**Background**
Operators of shopping centres, cinemas and stations want to sell soft-serve ice cream without staff. They buy from a maker of vending machines. The product is a free-standing robot kiosk: it freezes liquid mix, fills a paper cup, adds extras and hands the cup to the customer, who watches through a window.

**Goals**
- Serve 30 cups an hour, each with up to 150 g of ice cream, and offer three sauces and three dry toppings.
- Handle a filled cup of up to 0.3 kg.
- Serve 80 cups between visits.
- Keep the stored mix at 5 °C or below.
- Let one attendant, working from the front, take out every removable part that touches the mix and wash it daily, without tools.
- Draw customers from across a hall with a lit sign.

**Constraints**
- Volume: 200 kiosks a year. Build cost: at most €6,000, with any tooling paid back within the first year.
- Cups: 200 ml paper, 80 mm high, 75 mm across the rim, 52 mm across the foot, stacking at 6.5 mm.
- Pitch: 1,250 mm wide, 1,100 mm deep from the wall and 2,700 mm high, sign included. The back stands toward a wall.
- Delivery: through a doorway 1,000 mm wide and 2,100 mm high, on its own wheels. Parts may be fitted on site. Mass: at most 350 kg empty.
- Supply: one 230 V, 16 A socket; rated power 2,300 W.
- Site: indoors, 10 to 32 °C, level floor.
- Safety: the customer can't reach moving machinery, and no powered part presses on a hand with more than 50 N. Stability to IEC 60335-2-75: a slope of 10 degrees with the service door shut and 5 degrees with it open.

## Design

## What 30 cups an hour ask for

Thirty cups of 150 g are 4.5 kg/h. At about 250 kJ/kg to cool and freeze the mix, that is 4.5 × 250 / 3600 = 0.31 kW. The beater can add its full 0.75 kW as heat, so the plant must remove about 1.06 kW. I choose a condensing unit rated at 1.4 kW at -10 °C.

Eighty cups need 12 kg of mix, about 11 litres. The tank holds 13 litres and the cup magazine 100 cups.

Each cup has 120 s. The moves take about 18 s, which leaves some 100 s for pouring, extras and the customer's hand.

## Layout: one straight line of stations

| Choice | Taken | Rejected, and why |
|---|---|---|
| Moving the cup | Traverse and short lift | A six-axis arm would take a large share of the €6,000 for a job that needs two straight moves |
| Feeding the cylinder | Tank above it, by gravity | A tank in the base needs a pump and hoses, all to be washed daily |
| Cooling | Separate circuits for cylinder and tank | One circuit at the cylinder's temperature would freeze mix on the tank's walls |
| Condensing unit | In the base | On the roof, its 29 kg would raise the centre of mass by 29 × 1.78 / 285 = 0.18 m |

From right to left the stations are cup dropper, spout, sauces, toppings and hatch, 600 mm from first to last. They fit between uprights 800 mm apart, in a cabinet 960 mm wide. The body is 1,950 mm high and 860 mm deep over the window surround, so it passes the doorway sideways. The roof box, with the sign, follows on four M8 bolts.

The kiosk rolls on four castors with nylon wheels, rated at 200 kg each. Filled, it weighs about 305 kg, and on an uneven floor two opposite castors may carry 153 kg each, which leaves 47 kg. Polyurethane wheels of that size, rated at 150 kg, would be over their limit.

## Freezing and drawing

The cylinder has a bore of 100 mm. Three acetal blades scrape it, each pressed outward by a leaf spring. The motor gives 750 / 146.6 = 5.1 N m; through 7.5:1 and losses that is 32 N m at 187 rpm. The reducer is rated at 71 N m. The beater's tang is the weak section: taken as a 16 × 12 mm bar, it sees 93 MPa of shear at the 48 N m peak, against about 120 MPa at yield. The notch at its sharp root, and fatigue, still have to be worked out.

The tang slides into a slot in the drive shaft, so the beater pulls out forward. One plate carries the seats of both the cylinder's rear cap and the reducer; milling them in one set-up puts the two in line.

An acetal piston opens the outlet. Its nose fills the nozzle down to the mouth when shut, so little ice cream stays there to thaw.

## Handling a paper cup

Paper crushes easily, so the cup stands on a seat and the jaws only centre it. They close against a steel pin, not against the cup.

Four scrolls release the cups. Their thread is 14 mm thick and the gap between two rims is 3.5 mm, so the thread wedges the lowest cup off. One turn should drop one cup; real cups have to show it.

| Axis | Needs | Has |
|---|---|---|
| Traverse, 601 mm | about 10 N: 2.4 kg at 2 m/s², plus seals | 50 N |
| Lift, 150 mm | about 10 N of weight | 90 N |
| Jaws, 25° | under 0.1 N m to slide the cup | 1 N m |
| Draw valve, 50 mm | 25 N from 0.5 bar on a 25 mm piston, plus ring friction | 300 N |
| Shutter, 250 mm | 9 N of weight | 36 N, where its clutch slips |
| Scrolls, augers, agitator | to be measured with real cups, toppings and mix | 1 N m each |

Two miniature rails, rated at 6.37 and 3.72 kN, guide traverse and lift. The lift's 8 mm lead may not hold without power; the gripper then sinks onto a rubber stop.

## A hatch that can't hurt

The shutter's gear motor can stall at 2.5 N m. On a pinion of 24 mm radius that is 104 N, twice the limit. The pinion therefore runs between two cork linings under a 110 N spring: 110 × 2 × 0.37 × 10.6 / 24 = 36 N. With the shutter's weight, a hand feels 45 N. A light sensor and a limit on motor current should reverse it sooner.

Behind the hatch is a closed cell. A folded hood forms its roof, floor and left side, and a clear shield on the carriage is its right side. While the shutter is unbolted, traverse, lift, jaws, dropper and augers have no power, and a second bolt holds the carriage. Left live, the jaws would move within reach, and press with 30 N at the cell's back, 33 mm from their pivots. They therefore share the traverse's supply and open before the shutter is unbolted; the cup stands on its seat without them.

## Materials and processes at 200 a year

An injection tool for the 660 × 1,325 mm window surround would add €250 a kiosk in the first year for every €50,000 it costs. I vacuum-form it instead, and keep the other pieces to processes that need little or no tooling.

| Pieces | Material | Process, and what it asks |
|---|---|---|
| Frame | mild steel tube 40 × 40 × 2 | sawn, drilled, welded; each tube has a vent |
| Skins, door, roof box, baffle | steel, 1 to 1.5 mm | laser, fold or roll, weld, coat |
| Liner, shelf, hood, tank, casing | stainless 304 | laser, fold, weld |
| Cylinder, rear cap | stainless 304 | tube bored to size; cap turned |
| Head, piston, scrolls, augers | acetal | milled or turned |
| Beam | aluminium 6063-T6 | sawn extrusion, table drilled in one set-up |
| Carriage and gripper plates | aluminium 6061-T6 | laser, then drilled |
| Window surround | ABS | vacuum-formed; 3° draft, rounded edges |
| Sign, light tunnel, hoppers | acrylic | laser, hot bend or saw |
| Shield | polycarbonate | cut flat, hot bend |
| Refrigerant pipes | copper | bent, brazed |

Motors, reducer, pumps, rails, screen, lock and condensing unit are bought. One size of worm gear motor serves six places: dropper, three augers, agitator and shutter.

## Air, cables and hoses

Room air enters through 23 slots in the floor, passes the condenser and leaves at the back. A baffle keeps it out of the food space. A folded rail, anchored in the wall, holds the outlets 100 mm off it.

Apart from the main switch, the switchgear sits in one steel box behind the food space, under the shelf. Cables enter through its sides and floor, so spills can't run in from above. Door cables hang in a loop at the hinge, and carriage cables roll behind the beam. Each sauce has its own bottle, peristaltic pump and hose.

## Building and washing it

Frame and skins are welded and coated first. Condensing unit, liner, cup handler and shelf follow; then the foamed freezer, the dispensers, the electrical box and the pipes. Roof box, door and rear panel close the cabinet.

For washing, four star knobs free the head and one thumb screw frees the piston from its actuator. The beater then pulls out. Once the cables of the probe and the agitator's motor are unplugged, knurled nuts release the bridge that carries both. A knurled screw then frees the agitator, and a knurled nut the probe.

## Check against the brief

- **30 cups an hour:** to be tested in a 32 °C room; 1.06 kW needed, 1.4 kW rated at -10 °C. The cylinder may have to evaporate colder, and the tank takes a share; what the unit then gives must be worked out first.
- **80 cups a visit:** met; 100 cups and 13 litres. If everyone picks the same extra, a cup gets 10 ml of sauce or 14 ml of topping.
- **Three sauces, three toppings:** met.
- **0.3 kg cup:** met on the lift, as tabled.
- **Mix at 5 °C:** to be tested; the tank's coil is regulated to -3 °C.
- **Washing without tools:** to be tested. Agitator and mix probe lift out with their bridge. A grub screw and a hexagon nut would need a tool to come off it, so a knurled screw holds the agitator and a knurled nut the probe; that the screw can't work loose into the mix has to be tested. The other removable mix parts come out by hand too, but the drip pan stands behind the freezer, and reaching it from the front is to be tested. The topping augers need a hex key.
- **Lit sign:** missed in part. The lettering has no lamp of its own; the lit window in the roof box has to draw the eye, which is to be tested. LEDs must be let into the back of the sign's backing, which then has to pass light; their power has to be worked out within the 350 W of the 24 V supply, which the 2,300 W already counts.
- **Pitch:** met; about 1,122 × 960 × 2,437 mm with sign and wall rail, of 1,250 × 1,100 × 2,700 mm.
- **Doorway:** met; 864 × 1,950 mm, with the key release in the back, of 1,000 × 2,100 mm.
- **350 kg:** to be tested by weighing; estimated at 285 kg.
- **Supply:** current met; 1.7 + 7 + 4.5 = 13.2 A of 16 A. The 2,300 W isn't shown: 850 + 750 + 350 = 1,950 W leaves 350 W for losses in motor, inverter and 24 V supply, still to be worked out.
- **Reach:** to be tested. The jaws are within reach, but have no power while the shutter is unbolted. The cell and the two bolts guard the rest; the gripper's slot in the cell's back, and the gap behind the raised shutter that leads up to its pinion, are to be tested with a test finger.
- **50 N:** 45 N worked out at the shutter; to be tested, since cork's friction varies. Above 0.42 it passes 50 N, so each clutch's nut must be set by measured force. With the door open, the wash button powers the beater, the draw valve's 300 N and the agitator, whose paddle can press with 2.5 N m / 45 mm = 56 N; a nozzle guard and switches on the head and the tank's lid must be added.
- **Stability:** estimated at 13 and 6.5 degrees; to be tested. The wall rail guards against someone leaning on the open door.
- **€6,000:** not costed; parts, and the tooling's first-year payback, have to be priced before release. Sheet work, the formed surround and the shared gear motor serve it.

Weak spots, which stay open:
- The end stations lie only 0.6 mm from the traverse's buffers, so homing must be exact; a longer rail has to give more room.
- The cup stack clears the moving shield by 13 mm, and new cups go in through a gap of 169 mm; a magazine for 90 cups would add 65 mm.
- The condensing unit uses R404A, which some markets, the EU among them, no longer allow in new equipment. Unit, expansion valves and pressure regulator must change to suit the markets, which the brief doesn't name.

Open points, not yet in the model that follows:
- Lamps for the lettering: these hold up only the roof box, which is fitted last.
- Nozzle guard, and switches on the head and the tank's lid: these hold up the freezer.

design.py (build123d, millimetres) builds the pieces and their assembly, and ends with product, the parts list, where each made piece names the folder of its shop programs. Its other words: bodies: what moves as one, the first standing still; joins: how the copies of a body hold; joints: a tree, each at 0 in the pose drawn; stops: copies that meet at the end of a range; couples: gears, screws, belts and cables; springs: their two ends; cables: drawn only; order: each copy with the way it comes from, and how far; show: about six seconds of the product at work; carries: the load of its use; yearly: how many are made in a year; spec: the ratings, loads, sizes and flows of such a product; drives: what moves each axis; tools: tool points with their payload. Part 1 of 7:

FILE: design.py
"""Soft-serve ice cream vending kiosk: cabinet, freezer, cup handler, dispensers and controls.

x runs to the right, y back from the door's face, z up from the floor. Each unit (freezer, carriage,
gripper, dropper, topping box, hatch, electrical box) has a datum of its own, round which its pieces are built.
"""
import math
from functools import cache

from build123d import *


UP, DOWN, FRONT, BACK, LEFT, RIGHT = (0, 0, 1), (0, 0, -1), (0, -1, 0), (0, 1, 0), (-1, 0, 0), (1, 0, 0)
BOTH = (-1, 1)
CLEAR = {3: 3.4, 4: 4.5, 5: 5.5, 6: 6.6, 8: 9}  # clearance holes by thread
PITCH = {3: 0.5, 4: 0.7, 5: 0.8, 6: 1, 8: 1.25, 12: 1.75, 22: 1}
PILOT = 3.2  # for 4.2 tapping screws in sheet


def spaced(middle, pitch, count):
    return [middle + (k - (count - 1) / 2) * pitch for k in range(count)]


def polar(r, degrees, centre=(0, 0)):
    return centre[0] + r * math.cos(math.radians(degrees)), centre[1] + r * math.sin(math.radians(degrees))


# ---------------------------------------------------------------- catalogue sizes of bought units
# condensing unit
CONDENSING_UNIT_W = 420  # frame width, across the air
CONDENSING_UNIT_D = 460  # frame depth, along the air
CONDENSING_UNIT_H = 330  # height
CONDENSING_UNIT_HX = 390  # between the mounting holes across the air
CONDENSING_UNIT_HY = 400  # between the mounting holes along the air
CONDENSING_UNIT_HOLE = 8.5  # mounting hole
CONDENSING_UNIT_FAN = 254  # fan diameter
CONDENSING_UNIT_POT_A = 235  # compressor pot across the air
CONDENSING_UNIT_POT_B = 180  # compressor pot along the air
CONDENSING_UNIT_POT_H = 220  # compressor pot's height
CONDENSING_UNIT_SUCTION = 9.5  # suction tube
CONDENSING_UNIT_LIQUID = 6.4  # liquid tube
# beater motor
IEC_MOTOR_P = 120  # flange diameter
IEC_MOTOR_LA = 12  # flange thickness
IEC_MOTOR_BOLTS = 100  # bolt circle M, four holes at 45 degrees
IEC_MOTOR_HOLE = 6  # thread of the holes in B14, clear hole in B5
IEC_MOTOR_N = 80  # spigot diameter j6
IEC_MOTOR_T = 3  # spigot height
IEC_MOTOR_NECK = 120  # diameter behind the flange
IEC_MOTOR_D = 19  # shaft diameter
IEC_MOTOR_E = 40  # shaft length from the flange's face
IEC_MOTOR_F = 6  # key width
IEC_MOTOR_GA = 21.5  # shaft's underside to the key's top
IEC_MOTOR_KEY = 30  # key length
IEC_MOTOR_TAP = 6  # centre thread in the shaft's end
IEC_MOTOR_AC = 156  # housing diameter over the fins
IEC_MOTOR_LB = 237  # length behind the flange's face
IEC_MOTOR_AD = 124  # axis to the top of the terminal box
IEC_MOTOR_BOX = 98  # terminal box width and length
# traverse stepper
STEPPER_NEMA_S = 56.4  # side of the square flange
STEPPER_NEMA_L = 56  # body length behind the flange's face
STEPPER_NEMA_P = 47.14  # pitch of the four screw holes
STEPPER_NEMA_HOLE = 5.1  # screw hole: thread's diameter (NEMA 8 to 17, tapped) or through hole (23, 34)
STEPPER_NEMA_DEEP = 5  # depth of the screw hole
STEPPER_NEMA_PILOT = 38.1  # centring boss's diameter
STEPPER_NEMA_PH = 1.6  # centring boss's height
STEPPER_NEMA_D = 6.35  # shaft diameter
STEPPER_NEMA_SL = 21  # shaft's length from the flange's face
STEPPER_NEMA_FLAT = 5.85  # from the flat, or the keyway's floor, to the shaft's far side; equal to D if round
STEPPER_NEMA_CUT = 6.35  # width of the flat or keyway
STEPPER_NEMA_CL = 15  # length of the flat or keyway from the shaft's end
STEPPER_NEMA_FRONT = 5  # front end cap's thickness
STEPPER_NEMA_REAR = 14  # rear end cap's thickness
STEPPER_NEMA_CH = 4  # chamfer of the four corners
STEPPER_NEMA_HEAD = 4.8  # room cut in the corners for screw heads, radius; 0 if the holes are tapped
STEPPER_NEMA_WIRE = 1.5  # lead's outer diameter
# lift stepper
STEPPER_SCREW_S = 42.3  # side of the square flange
STEPPER_SCREW_L = 40  # body length behind the flange's face
STEPPER_SCREW_P = 31  # pitch of the four screw holes
STEPPER_SCREW_HOLE = 3  # tapped screw hole's thread
STEPPER_SCREW_DEEP = 4.5  # depth of the screw hole
STEPPER_SCREW_PILOT = 22  # centring boss's diameter
STEPPER_SCREW_PH = 2  # centring boss's height
STEPPER_SCREW_D = 8  # screw's outer diameter
STEPPER_SCREW_SL = 200  # screw's length from the flange's face
STEPPER_SCREW_FRONT = 8  # front end cap's thickness
STEPPER_SCREW_REAR = 9  # rear end cap's thickness
STEPPER_SCREW_CH = 4.5  # chamfer of the four corners
# exhaust fan
FAN_S = 120  # side of the square frame
FAN_T = 25  # depth of the frame
FAN_P = 105  # pitch of the four screw holes
FAN_HOLE = 4.3  # screw hole
FAN_FL = 4  # thickness of each of the two flanges
FAN_BORE = 115.6  # air duct's inner diameter
FAN_HUB = 42  # rotor hub's diameter
FAN_BLADES = 7  # blades
FAN_ARMS = 4  # struts that hold the motor
FAN_ARM = 3.4  # depth of the struts
FAN_WIRE = 1.5  # lead's outer diameter
# power supply
POWER_SUPPLY_ENCLOSED_L = 215  # length
POWER_SUPPLY_ENCLOSED_W = 115  # width
POWER_SUPPLY_ENCLOSED_H = 30  # height
POWER_SUPPLY_ENCLOSED_HOLES = [[-75.0, -25.0], [-75.0, 25.0], [75.0, -25.0], [75.0, 25.0]]  # threaded holes in the base, x and y
POWER_SUPPLY_ENCLOSED_THREAD = 4  # their thread
POWER_SUPPLY_ENCLOSED_SCREW_IN = 4  # how deep a screw may enter the base
POWER_SUPPLY_ENCLOSED_ENDS = 9  # screw terminals
POWER_SUPPLY_ENCLOSED_PITCH = 9.5  # terminals, centre to centre
POWER_SUPPLY_ENCLOSED_STEP = 17  # length of the terminals' end
POWER_SUPPLY_ENCLOSED_VENTS = [14, 12]  # ventilation holes along and across
POWER_SUPPLY_ENCLOSED_VENT_X = 26.5  # middle of the ventilation holes
POWER_SUPPLY_ENCLOSED_FAN = [60]  # fan diameter; none if it cools by itself
# star knob
STAR_KNOB_D = 40  # diameter over the lobes
STAR_KNOB_H = 26  # height
STAR_KNOB_HUB = 14  # hub diameter
STAR_KNOB_HUB_H = 13  # hub's face to the lobes' underside
STAR_KNOB_THREAD = 8  # thread diameter
STAR_KNOB_PITCH = 1.25  # thread pitch
STAR_KNOB_INSERT = 10.5  # diameter of the steel moulded in
STAR_KNOB_STUD = 0  # stud length below the hub (0: threaded bush)
STAR_KNOB_BORE = 14  # thread depth of the bush (in a knob with a stud: depth of its anchor)

# ---------------------------------------------------------------- cabinet
WIDTH, DEPTH, HEIGHT = 960, 800, 1950
UNDERSIDE, CORNER = 85, 130
HALF = WIDTH / 2
FRONT_VIEW = (-HALF, HALF, UNDERSIDE, HEIGHT, CORNER)
SKIN, PLATE, LINER = 1.2, 1.5, 1  # sheet gauges
DOOR, SEAM = 47, 3
BODY_Y = DOOR + SEAM
SKIN_SEAM = 315  # where the side skins meet the top and floor plates; the seams are ground flush
TUBE, TUBE_WALL, TUBE_R, VENT = 40, 2, 3, 5  # frame tube and its vent hole
BAY = 400  # half the clear width between the uprights
POST_X = BAY + TUBE / 2
POST_Y = (BODY_Y + PLATE + TUBE / 2, DEPTH - PLATE - TUBE / 2)
MID_Y = sum(POST_Y) / 2
FRAME_LOW, FRAME_HIGH = UNDERSIDE + SKIN + TUBE, HEIGHT - SKIN - TUBE
SIDE_RAIL, RUNNER = POST_Y[1] - POST_Y[0] - TUBE, POST_Y[1] - POST_Y[0] + TUBE
DECK, SHELF_Z, SHELF_T = 655, 990, 2  # tops of the rails under the food space and under the freezer
FLOOR_Z, SHELF_TOP = DECK + LINER, SHELF_Z + SHELF_T
LOW_RAIL_Z, HIGH_RAIL_Z, DECK_RAIL_Z, SHELF_RAIL_Z = FRAME_LOW + TUBE / 2, FRAME_HIGH - TUBE / 2, DECK - TUBE / 2, SHELF_Z - TUBE / 2
SHELF_Y, SHELF_LIP, SHELF_UPSTAND, SHELF_EARS = (160, 604), 22, 16, 530  # the shelf roofs the electrical box, and sheds what is spilt forward into the trough
LINER_X, LINER_Y = (-BAY, BAY - 3), 410  # the liner lies against the left uprights and leaves room on the right
BEAM_RAIL_Y, BOX_RAIL_Y = 285, LINER_Y + TUBE / 2
OPENING = (-BAY - 30, BAY + 30, FRAME_LOW + 10, FRAME_HIGH - 10, 10)  # in the front and rear rings
# On these castors the kiosk stands a slope of 13 degrees with its door shut, and of 6.5 with it swung right round (IEC 60335-2-75 asks 10 and 5).
# Against a person's weight on the open door it is anchored by the wall rail, which also keeps the air outlets off the wall
WALL_GAP, WALL_RAIL_T, WALL_RAIL_HALF, WALL_FLANGE, WALL_ANCHORS = 100, 2, 325, 38, spaced(0, 250, 3)
CASTOR_X, CASTOR_INSET, CASTOR_WHEEL, CASTOR_TRAIL = 300, 320, 60, 18
BOSS_D = 22
BOSS_PROFILE = [(6, 0), (BOSS_D / 2 - 0.5, 0), (BOSS_D / 2, 0.5), (BOSS_D / 2, TUBE - 0.5), (BOSS_D / 2 - 0.5, TUBE), (6, TUBE)]
FOOT_HIGH = 26
SLEEVE = (12, 9)  # keeps a bolt from crushing the tube
RIVET_NUT_D, RIVET_NUT_LONG, RIVET_NUT_NECK = 7, 8.5, TUBE_WALL  # M5, as set
UNIT_AT = (150, 445, FRAME_LOW + TUBE)  # condensing unit
BAFFLE_Y = UNIT_AT[1] - CONDENSING_UNIT_HY / 2 - TUBE / 2
BAY_ROOF, INTAKE = DECK - TUBE, (20, 124, 24, 23)  # top of the condenser's bay; width, length, pitch and number of the slots in the floor
PIPE_HOLE, PIPE_SEAL_T, GLAND_D = (301, 364, 668, 748), 5, 50  # in the bay's roof
FAN_Z, INLET_AT = 1750, (-200, 107)  # exhaust fan and mains inlet in the back
DRAIN_AT, DRAIN_D = (-250, 150), 20
TROUGH, GRID_T = (-380, 380, 62, 192, FLOOR_Z, FLOOR_Z + 24), 2
PAN, PAN_Z = (176, 108, 100), 575  # waste pan GN 1/9
LINER_PORT = (352, 692, 40)  # x, z and size of the cable port behind the beam
BAFFLE_PORT = (-100, 420, 20)
BREAKER_AT, BREAKER_CASE = (364, 380), (52, 130, 62)  # on the baffle, just behind the door

# ---------------------------------------------------------------- door
HINGE_Z, HINGE_HIGH, HINGE_LEAF, HINGE_T, DOOR_SWING = (360, 820, 1305, 1720), 65, 28, 6.5, 180
HINGE_AT = (-HALF - HINGE_T, DOOR + SEAM / 2)
HINGE_HOLES = (18, 20)  # from the pin, and above and below the middle
HINGE_BAR = (8, 25, 1440)
WINDOW_X, SURROUND_W, SURROUND_LOW, PROUD, BAND = 150, 660, 625, 60, 38
SURROUND = (WINDOW_X - SURROUND_W / 2, WINDOW_X + SURROUND_W / 2, SURROUND_LOW, HEIGHT, CORNER)
SURROUND_EDGES = (12, 8)  # radii of its outer and inner front edge
SURROUND_DRAFT = 3  # both walls lean in, to leave the forming tool
SURROUND_LEAN = math.tan(math.radians(SURROUND_DRAFT))
SURROUND_GAP = 0.5  # its trimmed rim stays clear of the door, on which only its blocks bear
SURROUND_T, SURROUND_BLOCK = 2.8, (30, 25, 18)  # its wall; length and height of the screw blocks glued into it, and the depth of their holes
GLASS, GASKET, GASKET_FREE, PANE_INSET = 6, 2, 3, BAND - 10  # the foam gaskets are squeezed by a third
PANE_Y = PLATE + GASKET
CLAMP_Y, CLAMP_T = PANE_Y + GLASS + GASKET, 4
BAR, BAR_INSET = CLAMP_Y - PLATE, BAND / 2  # square bars that the pane clamp is screwed down on
BAR_Z, SILL_X = spaced((SURROUND_LOW + HEIGHT) / 2, 200, 6), spaced(WINDOW_X, 140, 3)  # their screws
BLOCK_Z, BLOCK_X = spaced((SURROUND_LOW + HEIGHT) / 2, 470, 3), spaced(WINDOW_X, 220, 2)  # the surround's screws, through the same bars
SEAL_FREE = 4.5  # the door's rim sinks a third into the foam
NEON_PORT = (-30, SURROUND_LOW + BAR_INSET, 7)
NEON_Y, NEON_T = (-34, -22), 6
SCREEN, SCREEN_X, SCREEN_Z, BEZEL = (430, 754, 48), 135, 1385, 15  # it stands a little left of the window's middle
VESA, SCREEN_SPACER = (200, 400), 12  # VESA 200 x 400
SCREEN_Y = CLAMP_Y - SCREEN_SPACER
SCREEN_PORT = (SCREEN_X, SCREEN_Z - 260, 30)
LOCK_AT, LOCK_THROW, STRIKE_GAP, DOOR_PUSH = (BAY - 14, POST_Y[0], 480), 15, 4, 1
STRIKE_T, STRIKE_RAMP = 3, (18, 30, 28)  # the ramp lifts the bolt as the door shuts: its start behind the bolt, its angle and its length
RELEASE_AT = (459, 560)  # the key release, in the back beside the right side
# The loop of cables to the door hangs between two rubber grips: size and x of each cable
DOOR_CABLES = {"shutter bolt": (4, -380), "earth": (3, -374), "screen": (6, -366), "neon": (2.5, -358), "hatch": (3.5, -352)}
GRIP_X, GRIP_Y, GRIP_HOLE, GRIP_T, HINGE_LOOP_Z = -366, (130, 34), 40, 2, 1500
HINGE_LOOP_LOW = 1410  # with 360 between the grips, the loop lets the door swing right round

# ---------------------------------------------------------------- roof box and sign
NECK, NECK_Y, NECK_HIGH = 370, (52, 786), 30
ROOF = (-HALF, HALF, HEIGHT + NECK_HIGH, HEIGHT + NECK_HIGH + 235, 50)
ROOF_Y, ROOF_HATCH = (12, 788), 370
LIGHT = (0, 450, 2008, 2195, 25)
LIGHT_T, LIGHT_RING, LIGHT_RINGS_Y = 3, 6, spaced(225, 75, 5)  # five rings recede in a tunnel behind the pane, and the light panel closes it
TUNNEL_Y = (ROOF_Y[0] + PLATE + LIGHT_T, LIGHT_RINGS_Y[-1] + LIGHT_RING + 10)
LIGHT_X, LIGHT_Z = sum(LIGHT[:2]) / 2, sum(LIGHT[2:4]) / 2
ROOF_PORT = (-200, 700, 20)
BACKING_T, STROKE_T, STROKE_R = 25, 10, 3
BACKING_MARGIN, BACKING_R, BACKING_GAP = 9, 5, 100  # the white rim round the strokes, its inside radius, and the area under which a gap is left shut
STROKES = {  # the sign's raised brush strokes: tips (x, z), rounded by STROKE_R, and curves (x, z, radius)
    "Ice dot": [(-555, 2120), (-523, 2104), (-531, 2078, 150), (-549, 2050), (-586, 2067), (-566, 2092, 150)],
    "Ice hook": [(-554, 2149), (-532, 2168, 80), (-499, 2175, 14), (-482, 2135, 200), (-477, 2091), (-499, 2085), (-502, 2118, 150), (-513, 2149, 8), (-539, 2137)],
    "Ice stem": [(-529, 2242), (-506, 2258), (-472, 2190, 1000), (-423, 2116), (-441, 2099), (-489, 2170, 1500)],
    "Ice tick": [(-454, 2243), (-426, 2239), (-427, 2215, 115), (-435, 2194), (-460, 2201), (-454, 2220, 105)],
    "Ice sweep": [(-424, 2178), (-386, 2169, 42), (-370, 2207), (-337, 2199), (-362, 2141, 70), (-434, 2154)],
    "Cream hook": [(-517, 2382), (-445, 2377, 350), (-356, 2336, 26), (-391, 2281, 5), (-368, 2267, 145), (-342, 2260), (-355, 2225), (-398, 2240, 200), (-441, 2269, 24), (-409, 2321, 7), (-472, 2336, 200), (-534, 2322)],
    "Cream body": [(-357, 2384), (-315, 2390), (-312, 2374), (-263, 2385), (-269, 2418), (-227, 2428), (-224, 2400), (-212, 2401), (-207, 2367), (-216, 2362), (-208, 2274), (-190, 2273), (-182, 2238),
                   (-194, 2222), (-168, 2197), (-196, 2175), (-236, 2222, 6), (-263, 2211), (-256, 2197), (-272, 2168, 200), (-298, 2142), (-329, 2159), (-310, 2178, 120), (-298, 2201), (-321, 2196), (-326, 2231),
                   (-314, 2235), (-331, 2305, 300), (-365, 2357), (-351, 2362)],
    "Drip upper": [(-196, 2376), (-166, 2395), (-134, 2366, 60), (-153, 2313, 8), (-132, 2299), (-148, 2280), (-187, 2302, 12), (-165, 2345, 49)],
    "Drip lower": [(-149, 2263), (-127, 2257), (-130, 2228, 150), (-141, 2199), (-169, 2220), (-160, 2245, 150)],
    "Tree left": [(-100, 2385), (-80, 2386), (-79, 2363), (-64, 2365), (-62, 2344), (-82, 2340), (-81, 2320), (-58, 2302), (-63, 2281), (-77, 2272), (-76, 2212), (-94, 2208), (-99, 2289),
                  (-116, 2268), (-128, 2281), (-108, 2303, 75), (-98, 2324, 31), (-101, 2338), (-119, 2335), (-121, 2355), (-99, 2358)],
    "Tree right": [(-40, 2400), (-18, 2402), (-18, 2363), (7, 2361), (11, 2339), (-18, 2337), (-19, 2272, 35), (52, 2271, 150), (93, 2286), (74, 2251), (14, 2238, 70), (-19, 2268), (-20, 2225),
                   (-39, 2222), (-41, 2252), (-60, 2246), (-67, 2258), (-46, 2287, 100), (-36, 2314, 60), (-38, 2334), (-52, 2336), (-54, 2354), (-37, 2358)],
    "Long stroke": [(-501, 2060), (-270, 2129, 5000), (-17, 2208), (-10, 2196), (-262, 2095, 5000), (-506, 1982), (-518, 1993)],
    "Short stroke": [(-168, 2113), (91, 2213), (52, 2149), (-30, 2139, 700), (-130, 2106, 200), (-166, 2105)],
}
COUNTER = [(-294, 2332), (-258, 2339), (-246, 2256), (-274, 2248), (-276, 2255), (-254, 2261), (-258, 2286), (-284, 2283), (-285, 2290), (-259, 2293), (-264, 2331), (-293, 2325)]
SWIRL = [(-34, 22), (-14, 38, 42), (20, 36, 32), (40, 4, 36), (24, -32, 35), (-12, -38, 26), (-32, -16, 22), (-24, 2), (-12, -11, 22), (10, -9, 12), (12, 12, 14), (-8, 22, 48)]
SWIRLS_AT, SWIRL_D = [(-598, 2163), (65, 2333)], 70

# ---------------------------------------------------------------- cup handler
CUP_Y, SPOUT_X, DROPPER_X = 110, 80, 289  # the line that the cup runs along, and two of its stations
CUP_FOOT, CUP_MOUTH, CUP_RIM, CUP_HIGH, CUP_PITCH = 26, 35, 37.5, 80, 6.5  # radii, height, and step in the stack
JAW_REACH, JAW_SET, LIFT_SET = 80, 60, 70  # cup to jaw pivots, pivots to lift screw, screw to traverse rail
SCREW_Y = CUP_Y + JAW_REACH + JAW_SET
RAIL_Y = SCREW_Y + LIFT_SET
BEAM_HALF, BEAM_HIGH, BEAM_WALL, BEAM_FOOT, BEAM_TABLE, WEB_Y = 395, 80, 6, 45, 80, 305
BEAM_TOP = FLOOR_Z + BEAM_HIGH
BEAM_SECTION = [(-BEAM_FOOT, 0), (BEAM_WALL, 0), (BEAM_WALL, BEAM_HIGH - BEAM_WALL - 3), (BEAM_WALL + 3, BEAM_HIGH - BEAM_WALL), (BEAM_TABLE, BEAM_HIGH - BEAM_WALL),
                (BEAM_TABLE, BEAM_HIGH), (0, BEAM_HIGH), (0, BEAM_WALL + 3), (-3, BEAM_WALL), (-BEAM_FOOT, BEAM_WALL)]
# Miniature profile rails: width, height, hole pitch, height over the block, its width and length, its holes along and across, their depth
RAIL_15, RAIL_12 = (15, 10, 40, 16, 32, 58.8, 25, 25, 4), (12, 8, 25, 13, 27, 45.4, 20, 20, 3.5)
TRAVERSE_RAIL, TRAVERSE_MID, LIFT_RAIL = 660, -11, 200
TRAVERSE = [TRAVERSE_MID + s * (TRAVERSE_RAIL - RAIL_15[5]) / 2 - SPOUT_X for s in BOTH]
BUFFER_D, BUFFER_HIGH = 12, 11
BELT_PITCH, BELT_WIDE, BELT_T, BELT_GROOVE, PULLEY_TEETH, BELT_TEETH = 3, 9, 1.2, 1.95, 20, 506  # HTD 3M
BELT_Y, MOTOR_X, BELT_Z = 355, 362, BEAM_TOP + 10.85
IDLER_X = MOTOR_X - (BELT_TEETH - PULLEY_TEETH) * BELT_PITCH / 2
PULLEY_MID = 13.85  # from a pulley's hub end to the middle of its teeth
CARRIAGE_T, GRIPPER_T, LIFT, LIFT_DRAWN, LIFT_LEAD = 8, 6, 150, 117, 8
LIFT_LOW = CARRIAGE_T + BUFFER_HIGH + GRIPPER_T
COLUMN_Y, COLUMN_HALF, LIFT_BLOCK = (40, 50), 18, (24, 10, 46)
COLUMN_TOP = LIFT_LOW + LIFT + LIFT_BLOCK[2]
SLIDE_Y = COLUMN_Y[0] - RAIL_12[3]
JAW_MODULE, JAW_TEETH, JAW_T, JAW_Z, JAW_SWING, FINGER, SEAT_DROP = 2, 16, 8, 0.5, 25, 8, 35
SEAT_T, JAW_STOP = 3, (20, 80, 6)  # radius, angle and size of the pin that ends the jaws' swing
JAW_X = JAW_MODULE * JAW_TEETH / 2
GRIP_R = round(CUP_FOOT + (CUP_MOUTH - CUP_FOOT) * (SEAT_DROP + JAW_Z + JAW_T) / CUP_HIGH, 1)
JAW_PIN_PROFILE = [(0, -GRIPPER_T), (2.6, -GRIPPER_T), (3.015, 0.6 - GRIPPER_T), (3.015, 0), (4.5, 0), (4.5, JAW_Z), (2.97, JAW_Z), (2.97, 8.7), (2.5, 8.7), (2.5, 9.5), (2.97, 9.5), (2.97, 10.7), (2.6, 11), (0, 11)]
LOOP_Y, LOOP_TURN = (391, 397), -140  # the two cables that roll along with the carriage, and where they leave the floor: far enough for it to reach the hatch
# The shield rides on the carriage and, at the hatch, is the right wall of the pickup cell: its inner face, its front edge, its step, and its edges' heights
SHIELD_T, SHIELD_X, SHIELD_Y, SHIELD_Z = 4, (80, 50), (28, 162), (734, 790, 964)
# Solenoid bolts: case width, its reach to each side of the pin and its length, pin, its length when out, throw, and the two holes across and beside the pin
LATCH_CASE, LATCH_PIN, LATCH_OUT, LATCH_THROW, LATCH_HOLES = (30, -10, 20, 50), 8, 18, 12, (20, 14)
CLAMP_HALF = 18
# Worm gear motors: gearbox length, width, height, shaft to end, motor diameter and length, shaft, its length and flat, holes along and across, thread and depth
WORM_58, WORM_46 = (58, 40, 33, 18, 31.5, 52, 8, 15, 7, 48, 30, 4, 6), (46, 32, 25, 14.5, 24.4, 31, 6, 14, 5.5, 33, 18, 3, 5)

# ---------------------------------------------------------------- freezer, about the middle of the cylinder's mouth
VALVE_SET, AXIS_HIGH = 50, 83  # valve ahead of the mouth; axis above the shelf
BORE, BORE_WALL, BARREL = 100, 2, 255
JACKET, JACKET_WALL, JACKET_Y, RING_T = 120, 1.5, (10, 215), 3
CASE_HALF, CASE_Y, CASE_TOP, FACE_T, BASE_T, BASE_Y, FOAM = 120, 280, 425, 3, 6, 350, 20
BASE_TOP = BASE_T - AXIS_HIGH
TANK_HALF, TANK_Y, TANK_FLOOR, TANK_R = CASE_HALF - LINER - FOAM, (FACE_T + FOAM, CASE_Y - LINER - FOAM), 113, 20  # holds 13 litres
FEED_Y, FEED_D, PROBE_AT = 232, 16, (-50, 232)
BRIDGE_Y, BRIDGE_T, AGITATOR_Y = 130, 2, 165  # the plate over the rear of the tank, from which the agitator and the probe hang
AGITATOR_HUB_PROFILE = [(4.025, 0), (12.5, 0), (13, -0.5), (13, -20), (0, -20), (0, -12), (4.025, -12)]
PADDLE_T, PADDLE_STEM, PADDLE_HALF, PADDLE_BLADES = 2, 8, 45, ((TANK_FLOOR + 12, TANK_FLOOR + 62), (TANK_FLOOR + 150, TANK_FLOOR + 180))
BARREL_PROBE = (6, 28, 38)  # the cylinder's thermistor: size, length, and height of its pocket in the rear cap
FOAM_HOLES = [(0, 140, 20), *((x, y, 6) for x in (-105, 105) for y in (14, 266))]  # filling hole and vents in the base; the freezer is foamed upside down
GUIDE_WIRE, GUIDE_LEAD, GUIDE_TURNS, GUIDE_START = 6, 22, 7, 38  # the wire in the jacket leads the refrigerant round at 8 m/s, which sweeps the oil along
GUIDE_R = (BORE + GUIDE_WIRE) / 2 + BORE_WALL + 0.05
AIR_TUBE_PROFILE = [(5, 0), (6, 0), (6.4, 0.6), (6.4, 28 + LINER), (7.5, 28 + LINER), (7.5, 335), (5, 335)]
MOUNT_Y, MOUNT_T = 308, 6  # the plate that carries the reducer
CAP_FACE, HEAD_SPIGOT, CAP_SPIGOT, REDUCER_SPIGOT = BARREL - 4, 4, 44, (70, 2)
CAP_PROFILE = [(12, -4), (BORE / 2 - 0.6, -4), (BORE / 2 - 0.1, -3.5), (BORE / 2 - 0.1, 0), (BORE / 2 + BORE_WALL, 0), (BORE / 2 + BORE_WALL, 8), (25, 8), (25, MOUNT_Y - BARREL),
               (CAP_SPIGOT / 2 - 0.03, MOUNT_Y - BARREL), (CAP_SPIGOT / 2 - 0.03, MOUNT_Y - BARREL + 3), (21.5, MOUNT_Y - BARREL + 3.5), (19.5, MOUNT_Y - BARREL + 3.5), (19.5, 19), (11.5, 19), (11.5, -3.5)]
MOUNT_HALF, MOUNT_RECESS, CAP_SEAT, REDUCER_SEAT = 76, 2.5, CAP_SPIGOT + 0.03, REDUCER_SPIGOT[0] + 0.06
LEAK_Y, DRIP_PAN = 298, (80, 24, 30)
REDUCER_Y, REDUCER_HALF, REDUCER_CENTRES, REDUCER_FLANGE, REDUCER_RATIO, REDUCER_PCD = 360, 46, 50, 92, 7.5, 85  # size 50 worm box with an IEC 80 B14 flange
TANG, TANG_Y, KEY = 12, (280, 298), (8, 7, 56)
DRIVE_PROFILE = [(0, 278), (17.5, 278), (18, 278.5), (18, 314), (12.49, 314), (12.49, 406.1), (11.95, 406.1), (11.95, 407.4), (12.49, 407.4), (12.49, 411), (11.5, 412), (0, 412)]
SHAFT_PROFILE = [(0, -12), (7, -12), (7.98, -11), (7.98, HEAD_SPIGOT + 1.3), (10, HEAD_SPIGOT + 1.3), (10, CAP_FACE - 2), (9.98, CAP_FACE - 1), (9.98, TANG_Y[1] - 2), (9, TANG_Y[1]), (0, TANG_Y[1])]
SPIDER_T, SPIDER_Y, SPIDER_STEP = 5, 20, 70
HELIX_R, HELIX_D = 45, 8
BLADE_T, BLADE_ROOT, BLADE_NOTCH, BLADE_GIVE, BLADE_TIP, BLADE_NOSE, BLADE_LONG = 6, 31, 36, 1.5, 49.6, 43, 86
PRONGS = (41, 46)  # the blade's nose lies over the low prong, which leads; put in backward it sits on the high one, and the beater won't go into the cylinder
BLADE_SPRING, BLADE_SPRING_SEAT, BLADE_SPRING_BOW, BLADE_SPRING_FREE = (8, 0.8, 80, 4, 5), 20, 30, 8  # width, gauge, length, bends and tongues; 8 degrees of set press the blade on the wall with 20 N
BLADE_SECTION = [(BLADE_ROOT, -BLADE_T / 2), (PRONGS[1], -BLADE_T / 2), (BLADE_TIP, BLADE_T), (BLADE_NOSE, BLADE_T), (BLADE_NOSE, BLADE_T / 2), (BLADE_ROOT, BLADE_T / 2)]
HEAD_HALF, HEAD_T, HEAD_DEEP, HEAD_RIB, HEAD_STUDS = 75, 25, 72, 30, 58
HEAD_RING, HEAD_GROOVE = (112, 3.5), (4.8, 2.8)
VALVE_D, VALVE_STROKE, PORT_Z, PORT_D, PIN_Z, SPOUT_Z = 25, 50, -38, 18, 94, -88
FORK = (12.2, 72)  # the piston's head is slotted from front to back: the head slides off the actuator's rod, and with the release screw out a hand lifts the piston
LEAD_IN = (1.5, 2.6)  # for the O-rings, at both ends of the valve's bore
# The piston's nose shuts the nozzle and wipes it out to its mouth, so that no ring passes the port. Grooves: root diameter, lower and upper flank
NOSE_GROOVE, PISTON_GROOVE, NOZZLE_GROOVE = (10, *spaced(SPOUT_Z + 5, 3.3, 2)), (20, *spaced(-10, 4, 2)), (20, *spaced(-57, 4, 2))
ring_groove = lambda r, root, low, high: [(r, low), (root / 2, low), (root / 2, high), (r, high)]
NOSE_PROFILE = [(6.2, SPOUT_Z), (6.9, SPOUT_Z + 1.2), *ring_groove(6.9, *NOSE_GROOVE), (6.9, -46), (11.9, -46), (12.4, -45.5)]
PISTON_PROFILE = [(0, SPOUT_Z), *NOSE_PROFILE, *ring_groove(12.4, *PISTON_GROOVE), (12.4, 104), (11.4, 105), (0, 105)]
NOZZLE_FLANGE, NOZZLE_HOLES = (56, 4), 44
NOZZLE_SEAT = [(8.5, -48), (7, -53)]
NOZZLE_PROFILE = [(7, SPOUT_Z), (9, SPOUT_Z), (11, -HEAD_HALF - NOZZLE_FLANGE[1]), (NOZZLE_FLANGE[0] / 2, -HEAD_HALF - NOZZLE_FLANGE[1]), (NOZZLE_FLANGE[0] / 2, -HEAD_HALF), (12.45, -HEAD_HALF),
                  *ring_groove(12.45, *NOZZLE_GROOVE), (12.45, -49), (11.85, -48), *NOZZLE_SEAT]
ACTUATOR_Z, ACTUATOR = 163, (44, 140, 32)  # its face; width, length and hole pitch
COVER = (72, 84, 112, 330)
SAUCE_X, SAUCE_D, SAUCE_T = -100, 6, 4
# Cylinder and tank are two circuits side by side, each with its solenoid valve, expansion valve and thermistor; a regulator holds the tank's at -3 C
SUCTION_D, LIQUID_D, PIPE_WALL, SUCTION_R, LIQUID_R, STUB_Y = 9.5, 6.35, 0.8, 24, 16, 310
COIL_R, COIL_TOP, COIL_FALL, COIL_SIDES, COIL_SET = 22, 385, 17, 14, 3.2  # the coil winds down the tank's walls, and falls so far along each side
LIQUID_X, COIL_LOW = TANK_HALF + COIL_SET, COIL_TOP - COIL_SIDES * COIL_FALL
OUTLET_ANGLE, OUTLET_Y, INLET_Y, INLET_END = -30, 23, 203, 345
RETURN_X, RETURN_Z = polar(102, OUTLET_ANGLE)
COIL_CORNERS = [(LIQUID_X, TANK_Y[0] - COIL_SET), (-LIQUID_X, TANK_Y[0] - COIL_SET), (-LIQUID_X, TANK_Y[1] + COIL_SET), (LIQUID_X, TANK_Y[1] + COIL_SET)]
COIL = [(LIQUID_X, STUB_Y, COIL_TOP), *((*COIL_CORNERS[k % 4], COIL_TOP - k * COIL_FALL) for k in range(COIL_SIDES + 1)), (RETURN_X, TANK_Y[1] + COIL_SET, COIL_LOW), (RETURN_X, STUB_Y, COIL_LOW)]
INLET_STUB = [(JACKET / 2 - JACKET_WALL, INLET_Y, 0), (LIQUID_X, INLET_Y, 0), (LIQUID_X, INLET_END, 0)]
OUTLET_STUB = [(x, y, z) for r, y in ((JACKET / 2 - JACKET_WALL, OUTLET_Y), (102, OUTLET_Y), (102, STUB_Y)) for x, z in [polar(r, OUTLET_ANGLE)]]
# Between the stops in their sockets: expansion valve, solenoid valve, half a tee, and the regulator's outlet below its inlet
EXPANSION_LONG, SOLENOID_LONG, TEE_HALF, REGULATOR_DROP = 24, 110, 16, 30
TEE_Y = INLET_END + EXPANSION_LONG + SOLENOID_LONG + TEE_HALF
TANK_FEED = [(LIQUID_X, STUB_Y + EXPANSION_LONG + SOLENOID_LONG, COIL_TOP), (LIQUID_X, TEE_Y, COIL_TOP), (LIQUID_X, TEE_Y, TEE_HALF)]
VALVE_ARM = (2, 40, 18, 210)  # gauge, web, flange and length of the angles that carry the solenoid valves
SUCTION_CROSS, PIPE_Y, CLIP_T, CLIP_REACH = 645, 725, 0.5, 8  # the two lines run down side by side; band of their clips, and from the pipe to the screw
LAGGING_D, PIPE_BRACKET_T = SUCTION_D + 12.1, 2

# ---------------------------------------------------------------- cup dropper, about the stack's axis on the shelf
# The thread is shorter than one lead, so each turn takes one cup right through and none stays in the grooves. At rest the stack lies on the scrolls' flat tops, as drawn, with its foot 13 above the shield.
# In one turn the lowest rim runs down the ramp, the thread's tip takes the next rim and with it the stack, and the cup is wedged off and falls.
SCROLL_SQUARE, SCROLL_D, SCROLL_ROOT, SCROLL_LEAD, SCROLL_GROOVE, SCROLL_Z, SCROLL_HUB, SCROLL_TEETH = 87, 52, 45, 20, 6, (30, 62), 26, 24
SCROLL_THREAD, SCROLL_SHANK = 16, SCROLL_ROOT - 1  # length of the thread; the plain shank below it lets the rim pass
SCROLL_EXIT = SCROLL_Z[1] - SCROLL_THREAD
SCROLL_RAMP, SCROLL_TURNS = 153, 2  # the angle at which the ramp leaves the top face; at rest the stack lies at 180
SCROLL_START = SCROLL_Z[1] - SCROLL_LEAD * (1 + SCROLL_RAMP / 360)
SCROLL_FLATS = [SCROLL_RAMP - 360 * fall / SCROLL_LEAD for fall in (SCROLL_THREAD, SCROLL_GROOVE)]  # blunt the lower and the upper end of the thread
SCROLL_FLAT_R, SCROLL_FLAT_DEEP = SCROLL_ROOT / 2 + 0.3, 2.5
SCROLL_MARK = (18, 233, 5, 12)  # radius, angle, size and depth of the hole by which the sensor counts turns
DROPPER_LOW, DROPPER_TOP, DROPPER_T, POST_SET, POST_D = 8, 75, 6, 66, 12
SCROLL_PROFILE = [(3.96, SCROLL_Z[0]), (SCROLL_SHANK / 2, SCROLL_Z[0]), (SCROLL_SHANK / 2, SCROLL_EXIT), (SCROLL_D / 2, SCROLL_EXIT), (SCROLL_D / 2, SCROLL_Z[1]),
                  (SCROLL_HUB / 2, SCROLL_Z[1]), (SCROLL_HUB / 2, DROPPER_TOP - 1), (SCROLL_HUB / 2 - 0.5, DROPPER_TOP - 0.5), (4.05, DROPPER_TOP - 0.5), (4.05, SCROLL_Z[1]), (3.96, SCROLL_Z[1])]
POST_LONG = DROPPER_TOP - DROPPER_LOW
POST_PROFILE = [(2.5, 0), (POST_D / 2 - 0.4, 0), (POST_D / 2, 0.4), (POST_D / 2, POST_LONG - 0.4), (POST_D / 2 - 0.4, POST_LONG), (2.5, POST_LONG), (2.5, POST_LONG - 16), (0, POST_LONG - 16), (0, 16), (2.5, 16)]
MAGAZINE, MAGAZINE_SEAT, STAY_Z, STACK = (84, 78, 630), 3, 1540, 100  # the tube holds 100 cups, and leaves room to fill it from above
STAY_T = 3
TENSIONER_Y, TENSIONER_SLIDE = -SCROLL_SQUARE / 2 - 16.4, 8  # takes up the 6 mm by which the belt is longer than its way round the scrolls

# ---------------------------------------------------------------- topping boxes, about each outlet on the shelf, and sauces
TOPPING_X = spaced(-150, 65, 3)
TROUGH_HALF, TROUGH_Y, TROUGH_HIGH, AUGER_Z, AUGER_LEAD_IN = 30, (-22, 185), 66, 28, (2, 3.5)
AUGER_D, AUGER_ROOT, AUGER_LEAD, AUGER_GROOVE, AUGER_FLIGHT, AUGER_HUB = 30, 16, 16, 12, (-11, 158), 207
AUGER_START = AUGER_FLIGHT[0] - 2 * AUGER_LEAD + 1
AUGER_SLOTS, AUGER_SLOT_WIDE, AUGER_SLOT_R = (AUGER_FLIGHT[0] + 0.5, AUGER_FLIGHT[1] - 12.5), 6, AUGER_ROOT / 2 - 0.5  # blunt the ends of the flight
AUGER_PROFILE = [(0, -25), (3, -25), (5, -21), (5, AUGER_FLIGHT[0]), (AUGER_D / 2, AUGER_FLIGHT[0]), (AUGER_D / 2, AUGER_FLIGHT[1] - 12), (AUGER_ROOT / 2, AUGER_FLIGHT[1] - 12), (AUGER_ROOT / 2, AUGER_FLIGHT[1] + 12),
                 (AUGER_D / 2, AUGER_FLIGHT[1] + 12), (AUGER_D / 2, TROUGH_Y[1]), (13, TROUGH_Y[1]), (13, AUGER_HUB), (4.025, AUGER_HUB), (4.025, AUGER_HUB - 14), (0, AUGER_HUB - 14)]
HOPPER, HOPPER_Y, HOPPER_SEAT, OUTLET_D = (54, 110, 2, 220), 110, 16, 25  # holds 1.1 litres
AUGER_WALL_Y = AUGER_HUB + 1
SAUCE_PANEL, PUMP_X, PUMP_Z, STOP_Z, WASH_Z = (4 - BAY, -272, 176, 1335), -335, spaced(1130, 70, 3), 1262, 1310
RACK_X, RACK_HIGH, BOTTLE, BOTTLE_Y = -325, 70, (80, 200), spaced(365, 88, 3)

# ---------------------------------------------------------------- pickup hatch, about the middle of its sill
HATCH_X, HATCH_Z, HATCH_HIGH = -311, 757, 243
HATCH_OPENING = [(-56, 0, 8), (56, 0, 8), (74, HATCH_HIGH, 14), (-74, HATCH_HIGH, 14)]
SHUTTER_HALF, SHUTTER_Y, SHUTTER_T, SHUTTER_Z, SHUTTER_LIFT = 85, 10, 2, (-12, 296), 250
GUIDE_X, GUIDE_FOOT, GUIDE_Y, STOP_HIGH, GUIDE_HOLES = (79.5, 102), PLATE + 6, 20, 16, (20, 266, 316, 520)
GUIDE_Z = (SHUTTER_Z[0] - STOP_HIGH, SHUTTER_Z[1] + SHUTTER_LIFT + STOP_HIGH)
GUIDE_SECTION = [(GUIDE_X[0], GUIDE_FOOT), (GUIDE_X[1], GUIDE_FOOT), (GUIDE_X[1], GUIDE_Y), (GUIDE_X[0], GUIDE_Y), (GUIDE_X[0], SHUTTER_Y + SHUTTER_T + 0.3), (SHUTTER_HALF + 0.4, SHUTTER_Y + SHUTTER_T + 0.3),
                 (SHUTTER_HALF + 0.4, SHUTTER_Y - 0.3), (GUIDE_X[0], SHUTTER_Y - 0.3)]
RACK_MODULE, PINION_TEETH, PINION_WIDE, PINION_Z, RACK_LINE, RACK_Z, HATCH_MOTOR_X = 1.5, 32, 10, 278, 23.5, (8, SHUTTER_Z[1]), 52
PINION_Y = RACK_LINE + RACK_MODULE * PINION_TEETH / 2
RACK_FOOT = SHUTTER_Y + SHUTTER_T
RACK_SECTION = [(9, RACK_FOOT), (36.5, RACK_FOOT), (36.5, RACK_LINE + RACK_MODULE), (24.5, RACK_LINE + RACK_MODULE), (24.5, RACK_FOOT + 5), (9, RACK_FOOT + 5)]
# The slip clutch, along the motor's shaft from its face: collar, lining, pinion, lining, washer on the hub's flat, spring, lock nut
CLUTCH_COLLAR, CLUTCH_LINING, CLUTCH_WASHER, CLUTCH_END, CLUTCH_FLAT = (3, 15), 1.5, 2, 62, 5
SPRING_WIRE, SPRING_D, SPRING_COILS, SPRING_FREE, SPRING_FITTED = 2.5, 18, 3, 19.6, 16  # presses with 110 N: the shutter, which weighs 9 N, slips at 36 N
CLUTCH_LAYERS = (CLUTCH_LINING, PINION_WIDE, CLUTCH_LINING, CLUTCH_WASHER, SPRING_FITTED)
CLUTCH_FLAT_FROM = CLUTCH_COLLAR[1] + sum(CLUTCH_LAYERS[:3]) - 1
CLUTCH_PROFILE = [(4.025, CLUTCH_COLLAR[0]), (14.5, CLUTCH_COLLAR[0]), (15, CLUTCH_COLLAR[0] + 0.5), (15, CLUTCH_COLLAR[1]), (6, CLUTCH_COLLAR[1]), (6, CLUTCH_END - 1), (5, CLUTCH_END), (0, CLUTCH_END), (0, 16), (4.025, 16)]
PINION_PROFILE = [(6.1, 0), (RACK_MODULE * (PINION_TEETH + 2) / 2, 0), (RACK_MODULE * (PINION_TEETH + 2) / 2, PINION_WIDE), (6.1, PINION_WIDE)]
LATCH_AT, LATCH_PLATE_T = (-50, 280), 3  # the bolt goes through the shut shutter above the opening
# The pickup cell behind the hatch: the hood is its roof, left wall and floor, and steps down to the carriage's shield; the gripper reaches in through a slot in its back
HOOD_T, HOOD_X, HOOD_Y = 2, (LINER - BAY, -250, HATCH_X + SHIELD_X[0] + SHIELD_T / 2), (SHIELD_Y[0], 157)
HOOD_FLOOR, HOOD_STEP, HOOD_Z = SHIELD_Z[0] - 4, SHIELD_Z[2] + 2, HATCH_Z + HATCH_HIGH + 3
HOOD_BACK_RIGHT, HOOD_SLOT, HOOD_NOTCH_X = -256, (-370, 763, 790), -355
HAND_SENSOR_Y = HOOD_Y[0] + 7  # it looks down across the opening, between the shutter and the cup

# ---------------------------------------------------------------- electrical box, about the middle of its back as seen from the rear
BOX, BOX_Z, BOX_LIP = (580, 360, 150), 800, 16
BOX_PORT, PORT_DEPTH, PORT_HIGH = 50, 115, 144
SUPPLY_AT, INVERTER_AT, DRIVER_AT, DIN_AT, BOARD_AT = (-160, -95), (235, 40), [(40, -85), (130, -85)], (-155, 70), (75, 60)
INVERTER, DRIVER, DIN_LONG, MODULE = (72, 142, 125), (76, 118, 34), 230, (36, 84, 68)
BOARD, BOARD_HOLES, STANDOFF, SOCKET_ROW, SOCKET_PITCH, TERMINAL_PITCH = (220, 120, 1.6), (105, 110), 8, 46, 2.5, 5.08
# The board's keyed sockets and screw terminals with the room that each takes, in poles, in the order of the upper, the lower and the middle row; the two buttons share one plug, and the three contactors another
SOCKET_ROWS = ({"exhaust fan": 2, "mix probe": 3, "barrel probe": 2, "dropper": 2, "auger 3": 2, "auger 2": 2, "auger 1": 2, "pump 3": 2, "pump 2": 2, "pump 1": 2, "agitator": 2, "valve": 2, "hatch": 2,
                "hand sensor": 3, "stop button": 2, "wash button": 2, "roof light": 2, "neon": 2, "screen": 4},
               {"handler rail": 4, "drive rail": 4, "supply": 4, "handler contactor": 2, "drive contactor": 2, "cooling contactor": 2, "barrel valve": 2, "tank valve": 2, "work light": 2, "lock": 4,
                "shutter bolt": 4, "home sensor": 3, "driver 1": 3, "driver 2": 3, "inverter": 3},
               {"carriage": 6, "carriage bolt": 2, "scroll sensor": 3})
CLAMP_PITCH, TERMINALS_WIDE = 9, 54
EARTH_AT = (-30, -25)


# ---------------------------------------------------------------- ways of drawing
CUT = Mode.SUBTRACT
HANGING = (Align.CENTER, Align.CENTER, Align.MAX)
STANDING = (Align.CENTER, Align.CENTER, Align.MIN)


def at(x, y, z, axis=UP, across=None):
    """A place whose z points along axis, and whose x along across."""
    return Location(Plane((x, y, z), x_dir=across or (BACK if axis[0] else RIGHT), z_dir=axis))


def within(datum, places):
    return [datum * p for p in places]


def seen_from(datum, places):
    return [datum.inverse() * p for p in places]


def lifted(places, by):
    return [p * Pos(0, 0, by) for p in places]


def outline(corners):
    """A face through corners (u, v), or (u, v, radius) where they are rounded."""
    edges, ends = [], []
    for a, b, c in zip([corners[-1], *corners], corners, [*corners[1:], corners[0]]):
        p = Vector(*b[:2])
        if len(b) < 3 or not b[2]:
            ends.append((p, p))
            continue
        u, v = (Vector(*a[:2]) - p).normalized(), (Vector(*c[:2]) - p).normalized()
        half = math.acos(u.dot(v)) / 2
        ends.append((p + u * (b[2] / math.tan(half)), p + v * (b[2] / math.tan(half))))
        edges.append(Edge.make_three_point_arc(ends[-1][0], p + (u + v).normalized() * (b[2] / math.sin(half) - b[2]), ends[-1][1]))
    edges += [Edge.make_line(a[1], b[0]) for a, b in zip(ends, [*ends[1:], ends[0]]) if (a[1] - b[0]).length > 1e-6]
    return Face(Wire(edges))


def rounded(u0, u1, v0, v1, r=0, inset=0):
    r = max(r - inset, 0)
    return outline([(u0 + inset, v0 + inset, r), (u1 - inset, v0 + inset, r), (u1 - inset, v1 - inset, r), (u0 + inset, v1 - inset, r)])


def disc(u, v, d):
    return Face(Wire.make_circle(d / 2, Plane((u, v, 0))))


def slot(u, v, wide, high):
    return rounded(u - wide / 2, u + wide / 2, v - high / 2, v + high / 2, min(wide, high) / 2)


def folded(line, t, r=None):
    """The section of a bent strip. line runs along one face and the metal lies to its left; a corner may name its inside radius."""
    ways = [(Vector(*b[:2]) - Vector(*a[:2])).normalized() for a, b in zip(line, line[1:])]
    near, far = [], []
    for p, a, b in zip(line, [ways[0], *ways], [*ways, ways[-1]]):
        turn, inner = a.cross(b).Z, p[2] if len(p) > 2 else r or t
        q = Vector(*p[:2]) + Vector(-a.Y - b.Y, a.X + b.X) * (t / (1 + a.dot(b)))
        radii = (0, 0) if abs(turn) < 1e-9 else (inner + t, inner) if turn > 0 else (inner, inner + t)
        near.append((*p[:2], radii[0]))
        far.append((q.X, q.Y, radii[1]))
    return outline(near + far[::-1])


def prism(faces, axis, start, end, mode=Mode.ADD):
    """Extrudes a section from start to end along "x" (drawn in y, z), "y" (drawn in x, z) or "z" (drawn in x, y)."""
    plane, way = {"x": (Plane.YZ.offset(start), RIGHT), "y": (Plane.XZ.offset(-start), BACK), "z": (Plane.XY.offset(start), UP)}[axis]
    extrude([plane * f for f in (faces if isinstance(faces, list) else [faces])], amount=end - start, dir=way, mode=mode)


def block(x0, x1, y0, y1, z0, z1, mode=Mode.ADD):
    prism(rounded(x0, x1, y0, y1), "z", z0, z1, mode)


def turned(profile, mode=Mode.ADD):
    """Revolves a half section (radius, z) about z."""
    revolve(Plane.XZ * outline(profile), Axis.Z, mode=mode)


def bores(places, d, depth):
    """Holes that go into the work from each place, as a screw's shank does."""
    with Locations(*places):
        Cylinder(d / 2, depth, align=HANGING, mode=CUT)


def sunk_bores(places, d, depth):
    """Counterbored clearance holes for cap screws whose heads seat at the places."""
    bores(places, CLEAR[d], depth)
    bores(lifted(places, depth), 2 * d + 0.5, depth)

def tray(x0, x1, y0, y1, z0, z1, t):
    """A floor at z0 with four flanges folded to z1; the corners are left open for the bends."""
    for axis, (a, b), (c, d) in (("y", (x0, x1), (y0, y1)), ("x", (y0, y1), (x0, x1))):
        prism(folded([(a, z1), (a, z0), (b, z0), (b, z1)][::1 if z1 > z0 else -1], t), axis, c + 2 * t, d - 2 * t)


def half_hoop(x0, x1, z0, z1, r, t, seam):
    """The section of a band rolled round the left half of a rounded outline, ending at x = seam."""
    return folded([(seam, z1), (x0, z1, r - t), (x0, z0, r - t), (seam, z0)], t)


def toothed(module, teeth, backlash, which=None, phase=0):
    """The faces of a spur gear's teeth, each reaching a little inside the root circle; tooth 0 points along phase."""
    pitch = module * teeth / 2
    base, root, tip = pitch * math.cos(math.radians(20)), pitch - 1.25 * module, pitch + module
    involute = lambda r: math.tan(math.acos(base / r)) - math.acos(base / r)
    half = lambda r: math.degrees((math.pi * module - 2 * backlash) / (4 * pitch) + involute(pitch) - involute(max(r, base)))
    faces = []
    for k in which or range(teeth):
        a = phase + 360 * k / teeth
        low, high = ([polar(r, a + s * half(r)) for r in (root - 0.5, base, (base + tip) / 2, tip)] for s in BOTH)
        faces.append(Face(Wire([Edge.make_line(*low[:2]), Edge.make_three_point_arc(*low[1:]), Edge.make_three_point_arc(low[3], polar(tip, a), high[3]),
                                Edge.make_three_point_arc(*high[:0:-1]), Edge.make_line(high[1], high[0]), Edge.make_line(high[0], low[0])])))
    return faces


def screw_groove(root, outside, width, lead, start, turns):
    """A right-handed square groove about z whose lower flank begins at start, one turn at a time."""
    path = Edge.make_helix(lead, lead, (root + outside) / 4)
    turn = Solid.sweep(Plane.XZ * rounded(root / 2, outside / 2 + 1, 0, width), path, is_frenet=True)
    for k in range(turns):
        add(turn.moved(Pos(0, 0, start + k * lead)), mode=CUT)


def piped(points, d, wall, r):
    """A bent tube through the corner points."""
    with BuildPart() as pipe:
        with BuildLine() as path:
            FilletPolyline(*points, radius=r)
        with BuildSketch(Plane(path.line @ 0, z_dir=path.line % 0)):
            Circle(d / 2)
            Circle(d / 2 - wall, mode=CUT)
        sweep(path=path.line)
    return pipe.part


def sleeve(outside, inside, length):
    with BuildPart() as ring:
        Cylinder(outside / 2, length, align=STANDING)
        Cylinder(inside / 2, length, align=STANDING, mode=CUT)
    return ring.part


# ---------------------------------------------------------------- standard fasteners
def shank(d, length):
    turned([(0, 0), (d / 2, 0), (d / 2, 0.1 * d - length), (0.4 * d, -length), (0, -length)])


def hexagon(across_flats):
    return outline([polar(across_flats / math.sqrt(3), 60 * k) for k in range(6)])


@cache
def cap_screw(d, length):
    head, key = {3: (5.5, 2.5), 4: (7, 3), 5: (8.5, 4), 6: (10, 5), 8: (13, 6)}[d]
    with BuildPart() as screw:
        shank(d, length)
        Cylinder(head / 2, d, align=STANDING)
        prism(hexagon(key), "z", 0.45 * d, d, CUT)
    return screw.part


@cache
def button_screw(d, length):
    head, key = {3: (5.7, 2), 4: (7.6, 2.5), 5: (9.5, 3), 6: (10.5, 4), 8: (14, 5)}[d]
    with BuildPart() as screw:
        shank(d, length)
        turned([(0, 0), (head / 2, 0), (head / 2, 0.12 * d), (0.38 * head, 0.38 * d), (0.24 * head, 0.55 * d), (0, 0.55 * d)])
        prism(hexagon(key), "z", 0.2 * d, d, CUT)
    return screw.part


@cache
def sunk_screw(d, length):
    with BuildPart() as screw:
        shank(d, length)
        turned([(0, 0), (1.12 * d, 0), (d / 2, -0.62 * d), (0, -0.62 * d)])
        prism(hexagon(0.6 * d), "z", -0.4 * d, 0, CUT)
    return screw.part


@cache
def hex_bolt(d, length):
    with BuildPart() as screw:
        shank(d, length)
        prism(hexagon({6: 10, 8: 13}[d]), "z", 0, 2 * d / 3)
    return screw.part


@cache
def tapping_screw(d, length):
    with BuildPart() as screw:
        turned([(0, 0.83 * d), (0.64 * d, 0.83 * d), (0.95 * d, 0.48 * d), (0.95 * d, 0), (d / 2, 0), (d / 2, 0.8 * d - length), (0.1 * d, -length), (0, -length)])
        prism([rounded(-0.45 * d, 0.45 * d, -0.4, 0.4), rounded(-0.4, 0.4, -0.45 * d, 0.45 * d)], "z", 0.4 * d, d, CUT)
    return screw.part


@cache
def set_screw(d, length):
    with BuildPart() as screw:
        shank(d, length)
        prism(hexagon(d / 2), "z", -0.4 * d, 0, CUT)
    return screw.part


@cache
def nut(d, flats, high, flange=0):
    with BuildPart() as body:
        prism(hexagon(flats), "z", 0, high)
        if flange:
            Cylinder(flange / 2, 1, align=STANDING)
        bores([Pos(0, 0, high)], d, high)
    return body.part


@cache
def lock_nut(d):
    flats, high, top = {6: (10, 5.2, 7), 12: (18, 10.8, 14.4)}[d]
    with BuildPart() as body:
        prism(hexagon(flats), "z", 0, high)
        turned([(0, high), (0.47 * flats, high), (0.4 * flats, top), (0, top)])
        bores([Pos(0, 0, top)], d, top)
    return body.part


@cache
def clinch_nut(d):
    hole, body, high = {3: (4.2, 6.3, 1.5), 5: (6.4, 8.7, 2), 6: (8.7, 11, 4)}[d]
    with BuildPart() as ring:
        turned([(d / 2, -0.9), (hole / 2, -0.9), (hole / 2, 0), (body / 2, 0), (body / 2, high), (d / 2, high)])
    return ring.part


@cache
def weld_stud(d, length):
    with BuildPart() as stud:
        turned([(0, 0), (d / 2 + 0.7, 0), (d / 2 + 0.7, 1), (d / 2, 1), (d / 2, length), (0, length)])
    return stud.part


@cache
def dowel(d, length):
    with BuildPart() as pin:
        Cylinder(d / 2, length, align=STANDING)
        chamfer(pin.edges().filter_by(GeomType.CIRCLE), 0.5)
    return pin.part


@cache
def o_ring(bore, cord):
    with BuildPart() as ring:
        Torus((bore + cord) / 2, cord / 2)
    return ring.part


@cache
def flanged_bush(bore, outside, length, flange):
    """The flange stands on z = 0 and the barrel hangs below."""
    with BuildPart() as bush:
        turned([(bore / 2 + 0.03, 1), (flange / 2, 1), (flange / 2, 0), (outside / 2, 0), (outside / 2, 1 - length), (bore / 2 + 0.03, 1 - length)])
    return bush.part


@cache
def grommet(hole, wall, lip=3):
    """In a wall from z = 0 down."""
    with BuildPart() as ring:
        r = hole / 2
        turned([(r - 2, 2), (r + lip, 2), (r + lip, 0), (r, 0), (r, -wall), (r + lip, -wall), (r + lip, -wall - 2), (r - 2, -wall - 2)])
    return ring.part


# ---------------------------------------------------------------- places: cup handler
def motor_holes(motor, size, wall):
    """Where the four screws of a worm gear motor seat on a wall of that thickness."""
    return [motor * Pos(x, y, wall) for x in spaced(size[3] - size[0] / 2, size[9], 2) for y in spaced(0, size[10], 2)]


def latch_holes(latch, wall):
    return [latch * Pos(x, LATCH_HOLES[1], wall) for x in spaced(0, LATCH_HOLES[0], 2)]


def rail_holes(rail, size, length):
    return [rail * Pos(x, 0, size[1] - 4.5) for x in spaced(0, size[2], int((length - 10) // size[2]) + 1)]


def block_holes(place, size, wall):
    return [place * Pos(x, y, size[3] + wall) for x in spaced(0, size[6], 2) for y in spaced(0, size[7], 2)]


BEAM = Pos(0, WEB_Y, FLOOR_Z)
TRAVERSE_GUIDE, TRAVERSE_BLOCK = Pos(TRAVERSE_MID, RAIL_Y, BEAM_TOP), Pos(SPOUT_X, RAIL_Y, BEAM_TOP)
TRAVERSE_RAIL_SCREWS = rail_holes(TRAVERSE_GUIDE, RAIL_15, TRAVERSE_RAIL)
END_BUFFERS = [Pos(x, RAIL_Y, BEAM_TOP) for x in spaced(TRAVERSE_MID, TRAVERSE_RAIL + BUFFER_D, 2)]
TRAVERSE_MOTOR = at(MOTOR_X, BELT_Y, BEAM_TOP - BEAM_WALL, UP, LEFT)
TRAVERSE_MOTOR_SCREWS = [TRAVERSE_MOTOR * at(x, y, -STEPPER_NEMA_FRONT, DOWN) for x in spaced(0, STEPPER_NEMA_P, 2) for y in spaced(0, STEPPER_NEMA_P, 2)]
DRIVE_PULLEY = at(MOTOR_X, BELT_Y, BELT_Z - PULLEY_MID, UP, FRONT)
DRIVE_PULLEY_SCREW = [DRIVE_PULLEY * at(STEPPER_NEMA_FLAT - STEPPER_NEMA_D / 2 + 4, 0, 3.75, RIGHT)]
IDLER, IDLER_SCREW, IDLER_NUT = Pos(IDLER_X, BELT_Y, BEAM_TOP), [Pos(IDLER_X, BELT_Y, BEAM_TOP + 18)], [at(IDLER_X, BELT_Y, BEAM_TOP - BEAM_WALL, DOWN)]
HOME_SENSOR = at(-345, 377, BEAM_TOP)
